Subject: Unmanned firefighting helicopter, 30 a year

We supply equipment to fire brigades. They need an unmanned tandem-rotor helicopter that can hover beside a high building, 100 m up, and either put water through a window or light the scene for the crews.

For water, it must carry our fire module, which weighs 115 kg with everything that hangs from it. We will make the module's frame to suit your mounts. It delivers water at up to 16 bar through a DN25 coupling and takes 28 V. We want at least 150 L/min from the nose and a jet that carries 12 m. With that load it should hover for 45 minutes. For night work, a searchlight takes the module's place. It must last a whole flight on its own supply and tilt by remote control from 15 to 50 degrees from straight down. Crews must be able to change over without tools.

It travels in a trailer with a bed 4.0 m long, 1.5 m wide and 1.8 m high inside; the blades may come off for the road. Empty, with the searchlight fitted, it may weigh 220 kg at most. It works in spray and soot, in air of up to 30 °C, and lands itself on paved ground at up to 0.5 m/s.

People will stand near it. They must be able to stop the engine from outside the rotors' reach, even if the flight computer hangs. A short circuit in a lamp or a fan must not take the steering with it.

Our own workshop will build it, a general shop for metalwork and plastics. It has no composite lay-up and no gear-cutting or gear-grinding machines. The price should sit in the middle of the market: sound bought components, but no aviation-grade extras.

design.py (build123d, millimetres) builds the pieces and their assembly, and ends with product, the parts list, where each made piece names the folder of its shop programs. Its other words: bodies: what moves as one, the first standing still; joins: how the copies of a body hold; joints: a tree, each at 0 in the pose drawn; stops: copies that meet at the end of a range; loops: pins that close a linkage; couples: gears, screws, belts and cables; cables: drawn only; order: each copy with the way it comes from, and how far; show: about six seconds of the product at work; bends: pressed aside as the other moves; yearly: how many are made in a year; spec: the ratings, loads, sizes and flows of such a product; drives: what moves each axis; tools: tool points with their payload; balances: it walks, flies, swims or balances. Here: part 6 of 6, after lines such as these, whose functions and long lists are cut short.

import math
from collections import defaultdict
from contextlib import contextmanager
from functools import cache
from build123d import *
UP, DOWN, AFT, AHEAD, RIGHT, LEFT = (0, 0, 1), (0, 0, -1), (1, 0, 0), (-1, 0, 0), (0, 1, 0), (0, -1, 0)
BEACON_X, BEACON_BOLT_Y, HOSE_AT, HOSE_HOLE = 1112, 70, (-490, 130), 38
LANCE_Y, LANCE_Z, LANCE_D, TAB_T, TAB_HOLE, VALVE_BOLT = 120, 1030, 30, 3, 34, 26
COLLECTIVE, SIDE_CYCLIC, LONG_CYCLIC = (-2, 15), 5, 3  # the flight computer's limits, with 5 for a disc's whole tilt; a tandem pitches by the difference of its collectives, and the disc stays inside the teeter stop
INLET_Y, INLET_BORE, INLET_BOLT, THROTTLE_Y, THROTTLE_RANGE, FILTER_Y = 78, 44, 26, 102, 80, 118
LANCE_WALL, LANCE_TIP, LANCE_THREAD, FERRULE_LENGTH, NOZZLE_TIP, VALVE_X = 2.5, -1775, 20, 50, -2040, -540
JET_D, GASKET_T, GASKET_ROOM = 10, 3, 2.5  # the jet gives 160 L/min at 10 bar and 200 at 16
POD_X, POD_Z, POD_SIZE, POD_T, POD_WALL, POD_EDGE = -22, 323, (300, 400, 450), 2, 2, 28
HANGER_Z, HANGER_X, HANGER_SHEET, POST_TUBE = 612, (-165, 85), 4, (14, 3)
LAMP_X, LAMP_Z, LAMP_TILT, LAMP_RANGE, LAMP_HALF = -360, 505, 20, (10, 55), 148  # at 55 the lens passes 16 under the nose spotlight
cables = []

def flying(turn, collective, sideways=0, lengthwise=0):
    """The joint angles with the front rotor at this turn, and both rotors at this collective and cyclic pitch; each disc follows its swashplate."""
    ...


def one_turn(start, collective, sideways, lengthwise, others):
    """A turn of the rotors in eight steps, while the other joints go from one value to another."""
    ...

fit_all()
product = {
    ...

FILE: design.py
    # 28 V rail: the engine's generator (1.4 kW, 50 A) and the buffer battery (25.6 V, 60 A peak) meet on the power board, each by two XT60 plugs; the steady load is 44 A.
    #   The main switch in the belly works the battery's electronic switch. Every branch below has its own fuse, so a short takes nothing else with it.
    #   Six servos, 7.5 A each: a servo (5 A peak, driver and sensor inside) has one lead with its supply and its own signal line from the flight computer.
    #   Engine 15 A, on doubled contacts: through the board's stop relay to the engine controller (6.6 A), which drives ignition, injectors and starter solenoid (harness),
    #     fuel pump (2 A) and throttle motor (2 A, with its two sensors, one lead), and governs the speed by the crank sensor. The starter has its own heavy lead from the battery.
    #   Two fans, 15 A each, on doubled contacts: 7.1 A, 9.5 A peak, driver inside. They share the engine's CAN bus.
    #   Stop 2 A: the belly's button (for ground work) and the stop receiver (worked from outside the rotors' reach) lie in series with the relay's coil.
    #     Either cuts ignition and fuel without the flight computer, and the servos stay powered; a reset of the computer or a lost link leaves the engine running.
    #   Payload 7.5 A: gimbal (0.7 A, its slip ring inside), spotlight (4.3 A) and fire valve (1 A). Pod plug 7.5 A (5 A for the lamp's servo). These have a CAN bus of their own.
    #   Lights 2 A: position lights and light bar (1 A, looped from lamp to lamp). Radio 2 A (0.5 A); a shielded Ethernet lead brings it the camera's video.
    # 5 V rails, 2 A each from two converters with a 2 A fuse each: the flight computer's two inputs, and from it both speed pickups, both antennas and the height radar.
    # 52 V rail: the pod's own battery (12 A), with the driver of the searchlight; the pod's rocker works its electronic switch.
    # The hoses carry fuel from the pump, coolant through both radiators, and water, in DN25 hose for 40 bar, to the fire valve from the coupling, which plugs into a fire module.
    "cables": cables,
    "tools": [{"on": "Pod hanger-1", "at": [POD_X, 0, HANGER_Z], "payload_kg": 115}],
    "show": [{"move": {**flying(0, COLLECTIVE[0]), "throttle": 15, "camera pan": 60, "camera tilt": -40}, "seconds": 1},
             {"move": {**flying(360, COLLECTIVE[1]), "throttle": THROTTLE_RANGE, "lamp tilt": LAMP_RANGE[1] - LAMP_TILT, "camera pan": -60}, "seconds": 2, "steady": True},
             *one_turn(360, COLLECTIVE[1], SIDE_CYCLIC, 0, {"fire valve": (0, 90), "camera pan": (-60, 0), "camera tilt": (-40, -10), "camera roll": (0, 15)}),
             *one_turn(720, 11, 0, LONG_CYCLIC, {"throttle": (THROTTLE_RANGE, 55), "lamp tilt": (LAMP_RANGE[1] - LAMP_TILT, 0), "camera roll": (15, 0)})],
    "spec": {"grams": 175000, "volts": 28,
             "flows": [{"of": "water", "bar": 16, "in": [HOSE_AT[0], LANCE_Y, LANCE_Z - 65], "out": [NOZZLE_TIP + 5, LANCE_Y, LANCE_Z], "open": {"fire valve": 90}, "shut": {"fire valve": 0}, "bore": JET_D}],
             "loads": [{"on": "Pod hanger-1", "newtons": 1130, "way": list(DOWN)}, {"in": "Lance-1", "bar": 16}]},
}
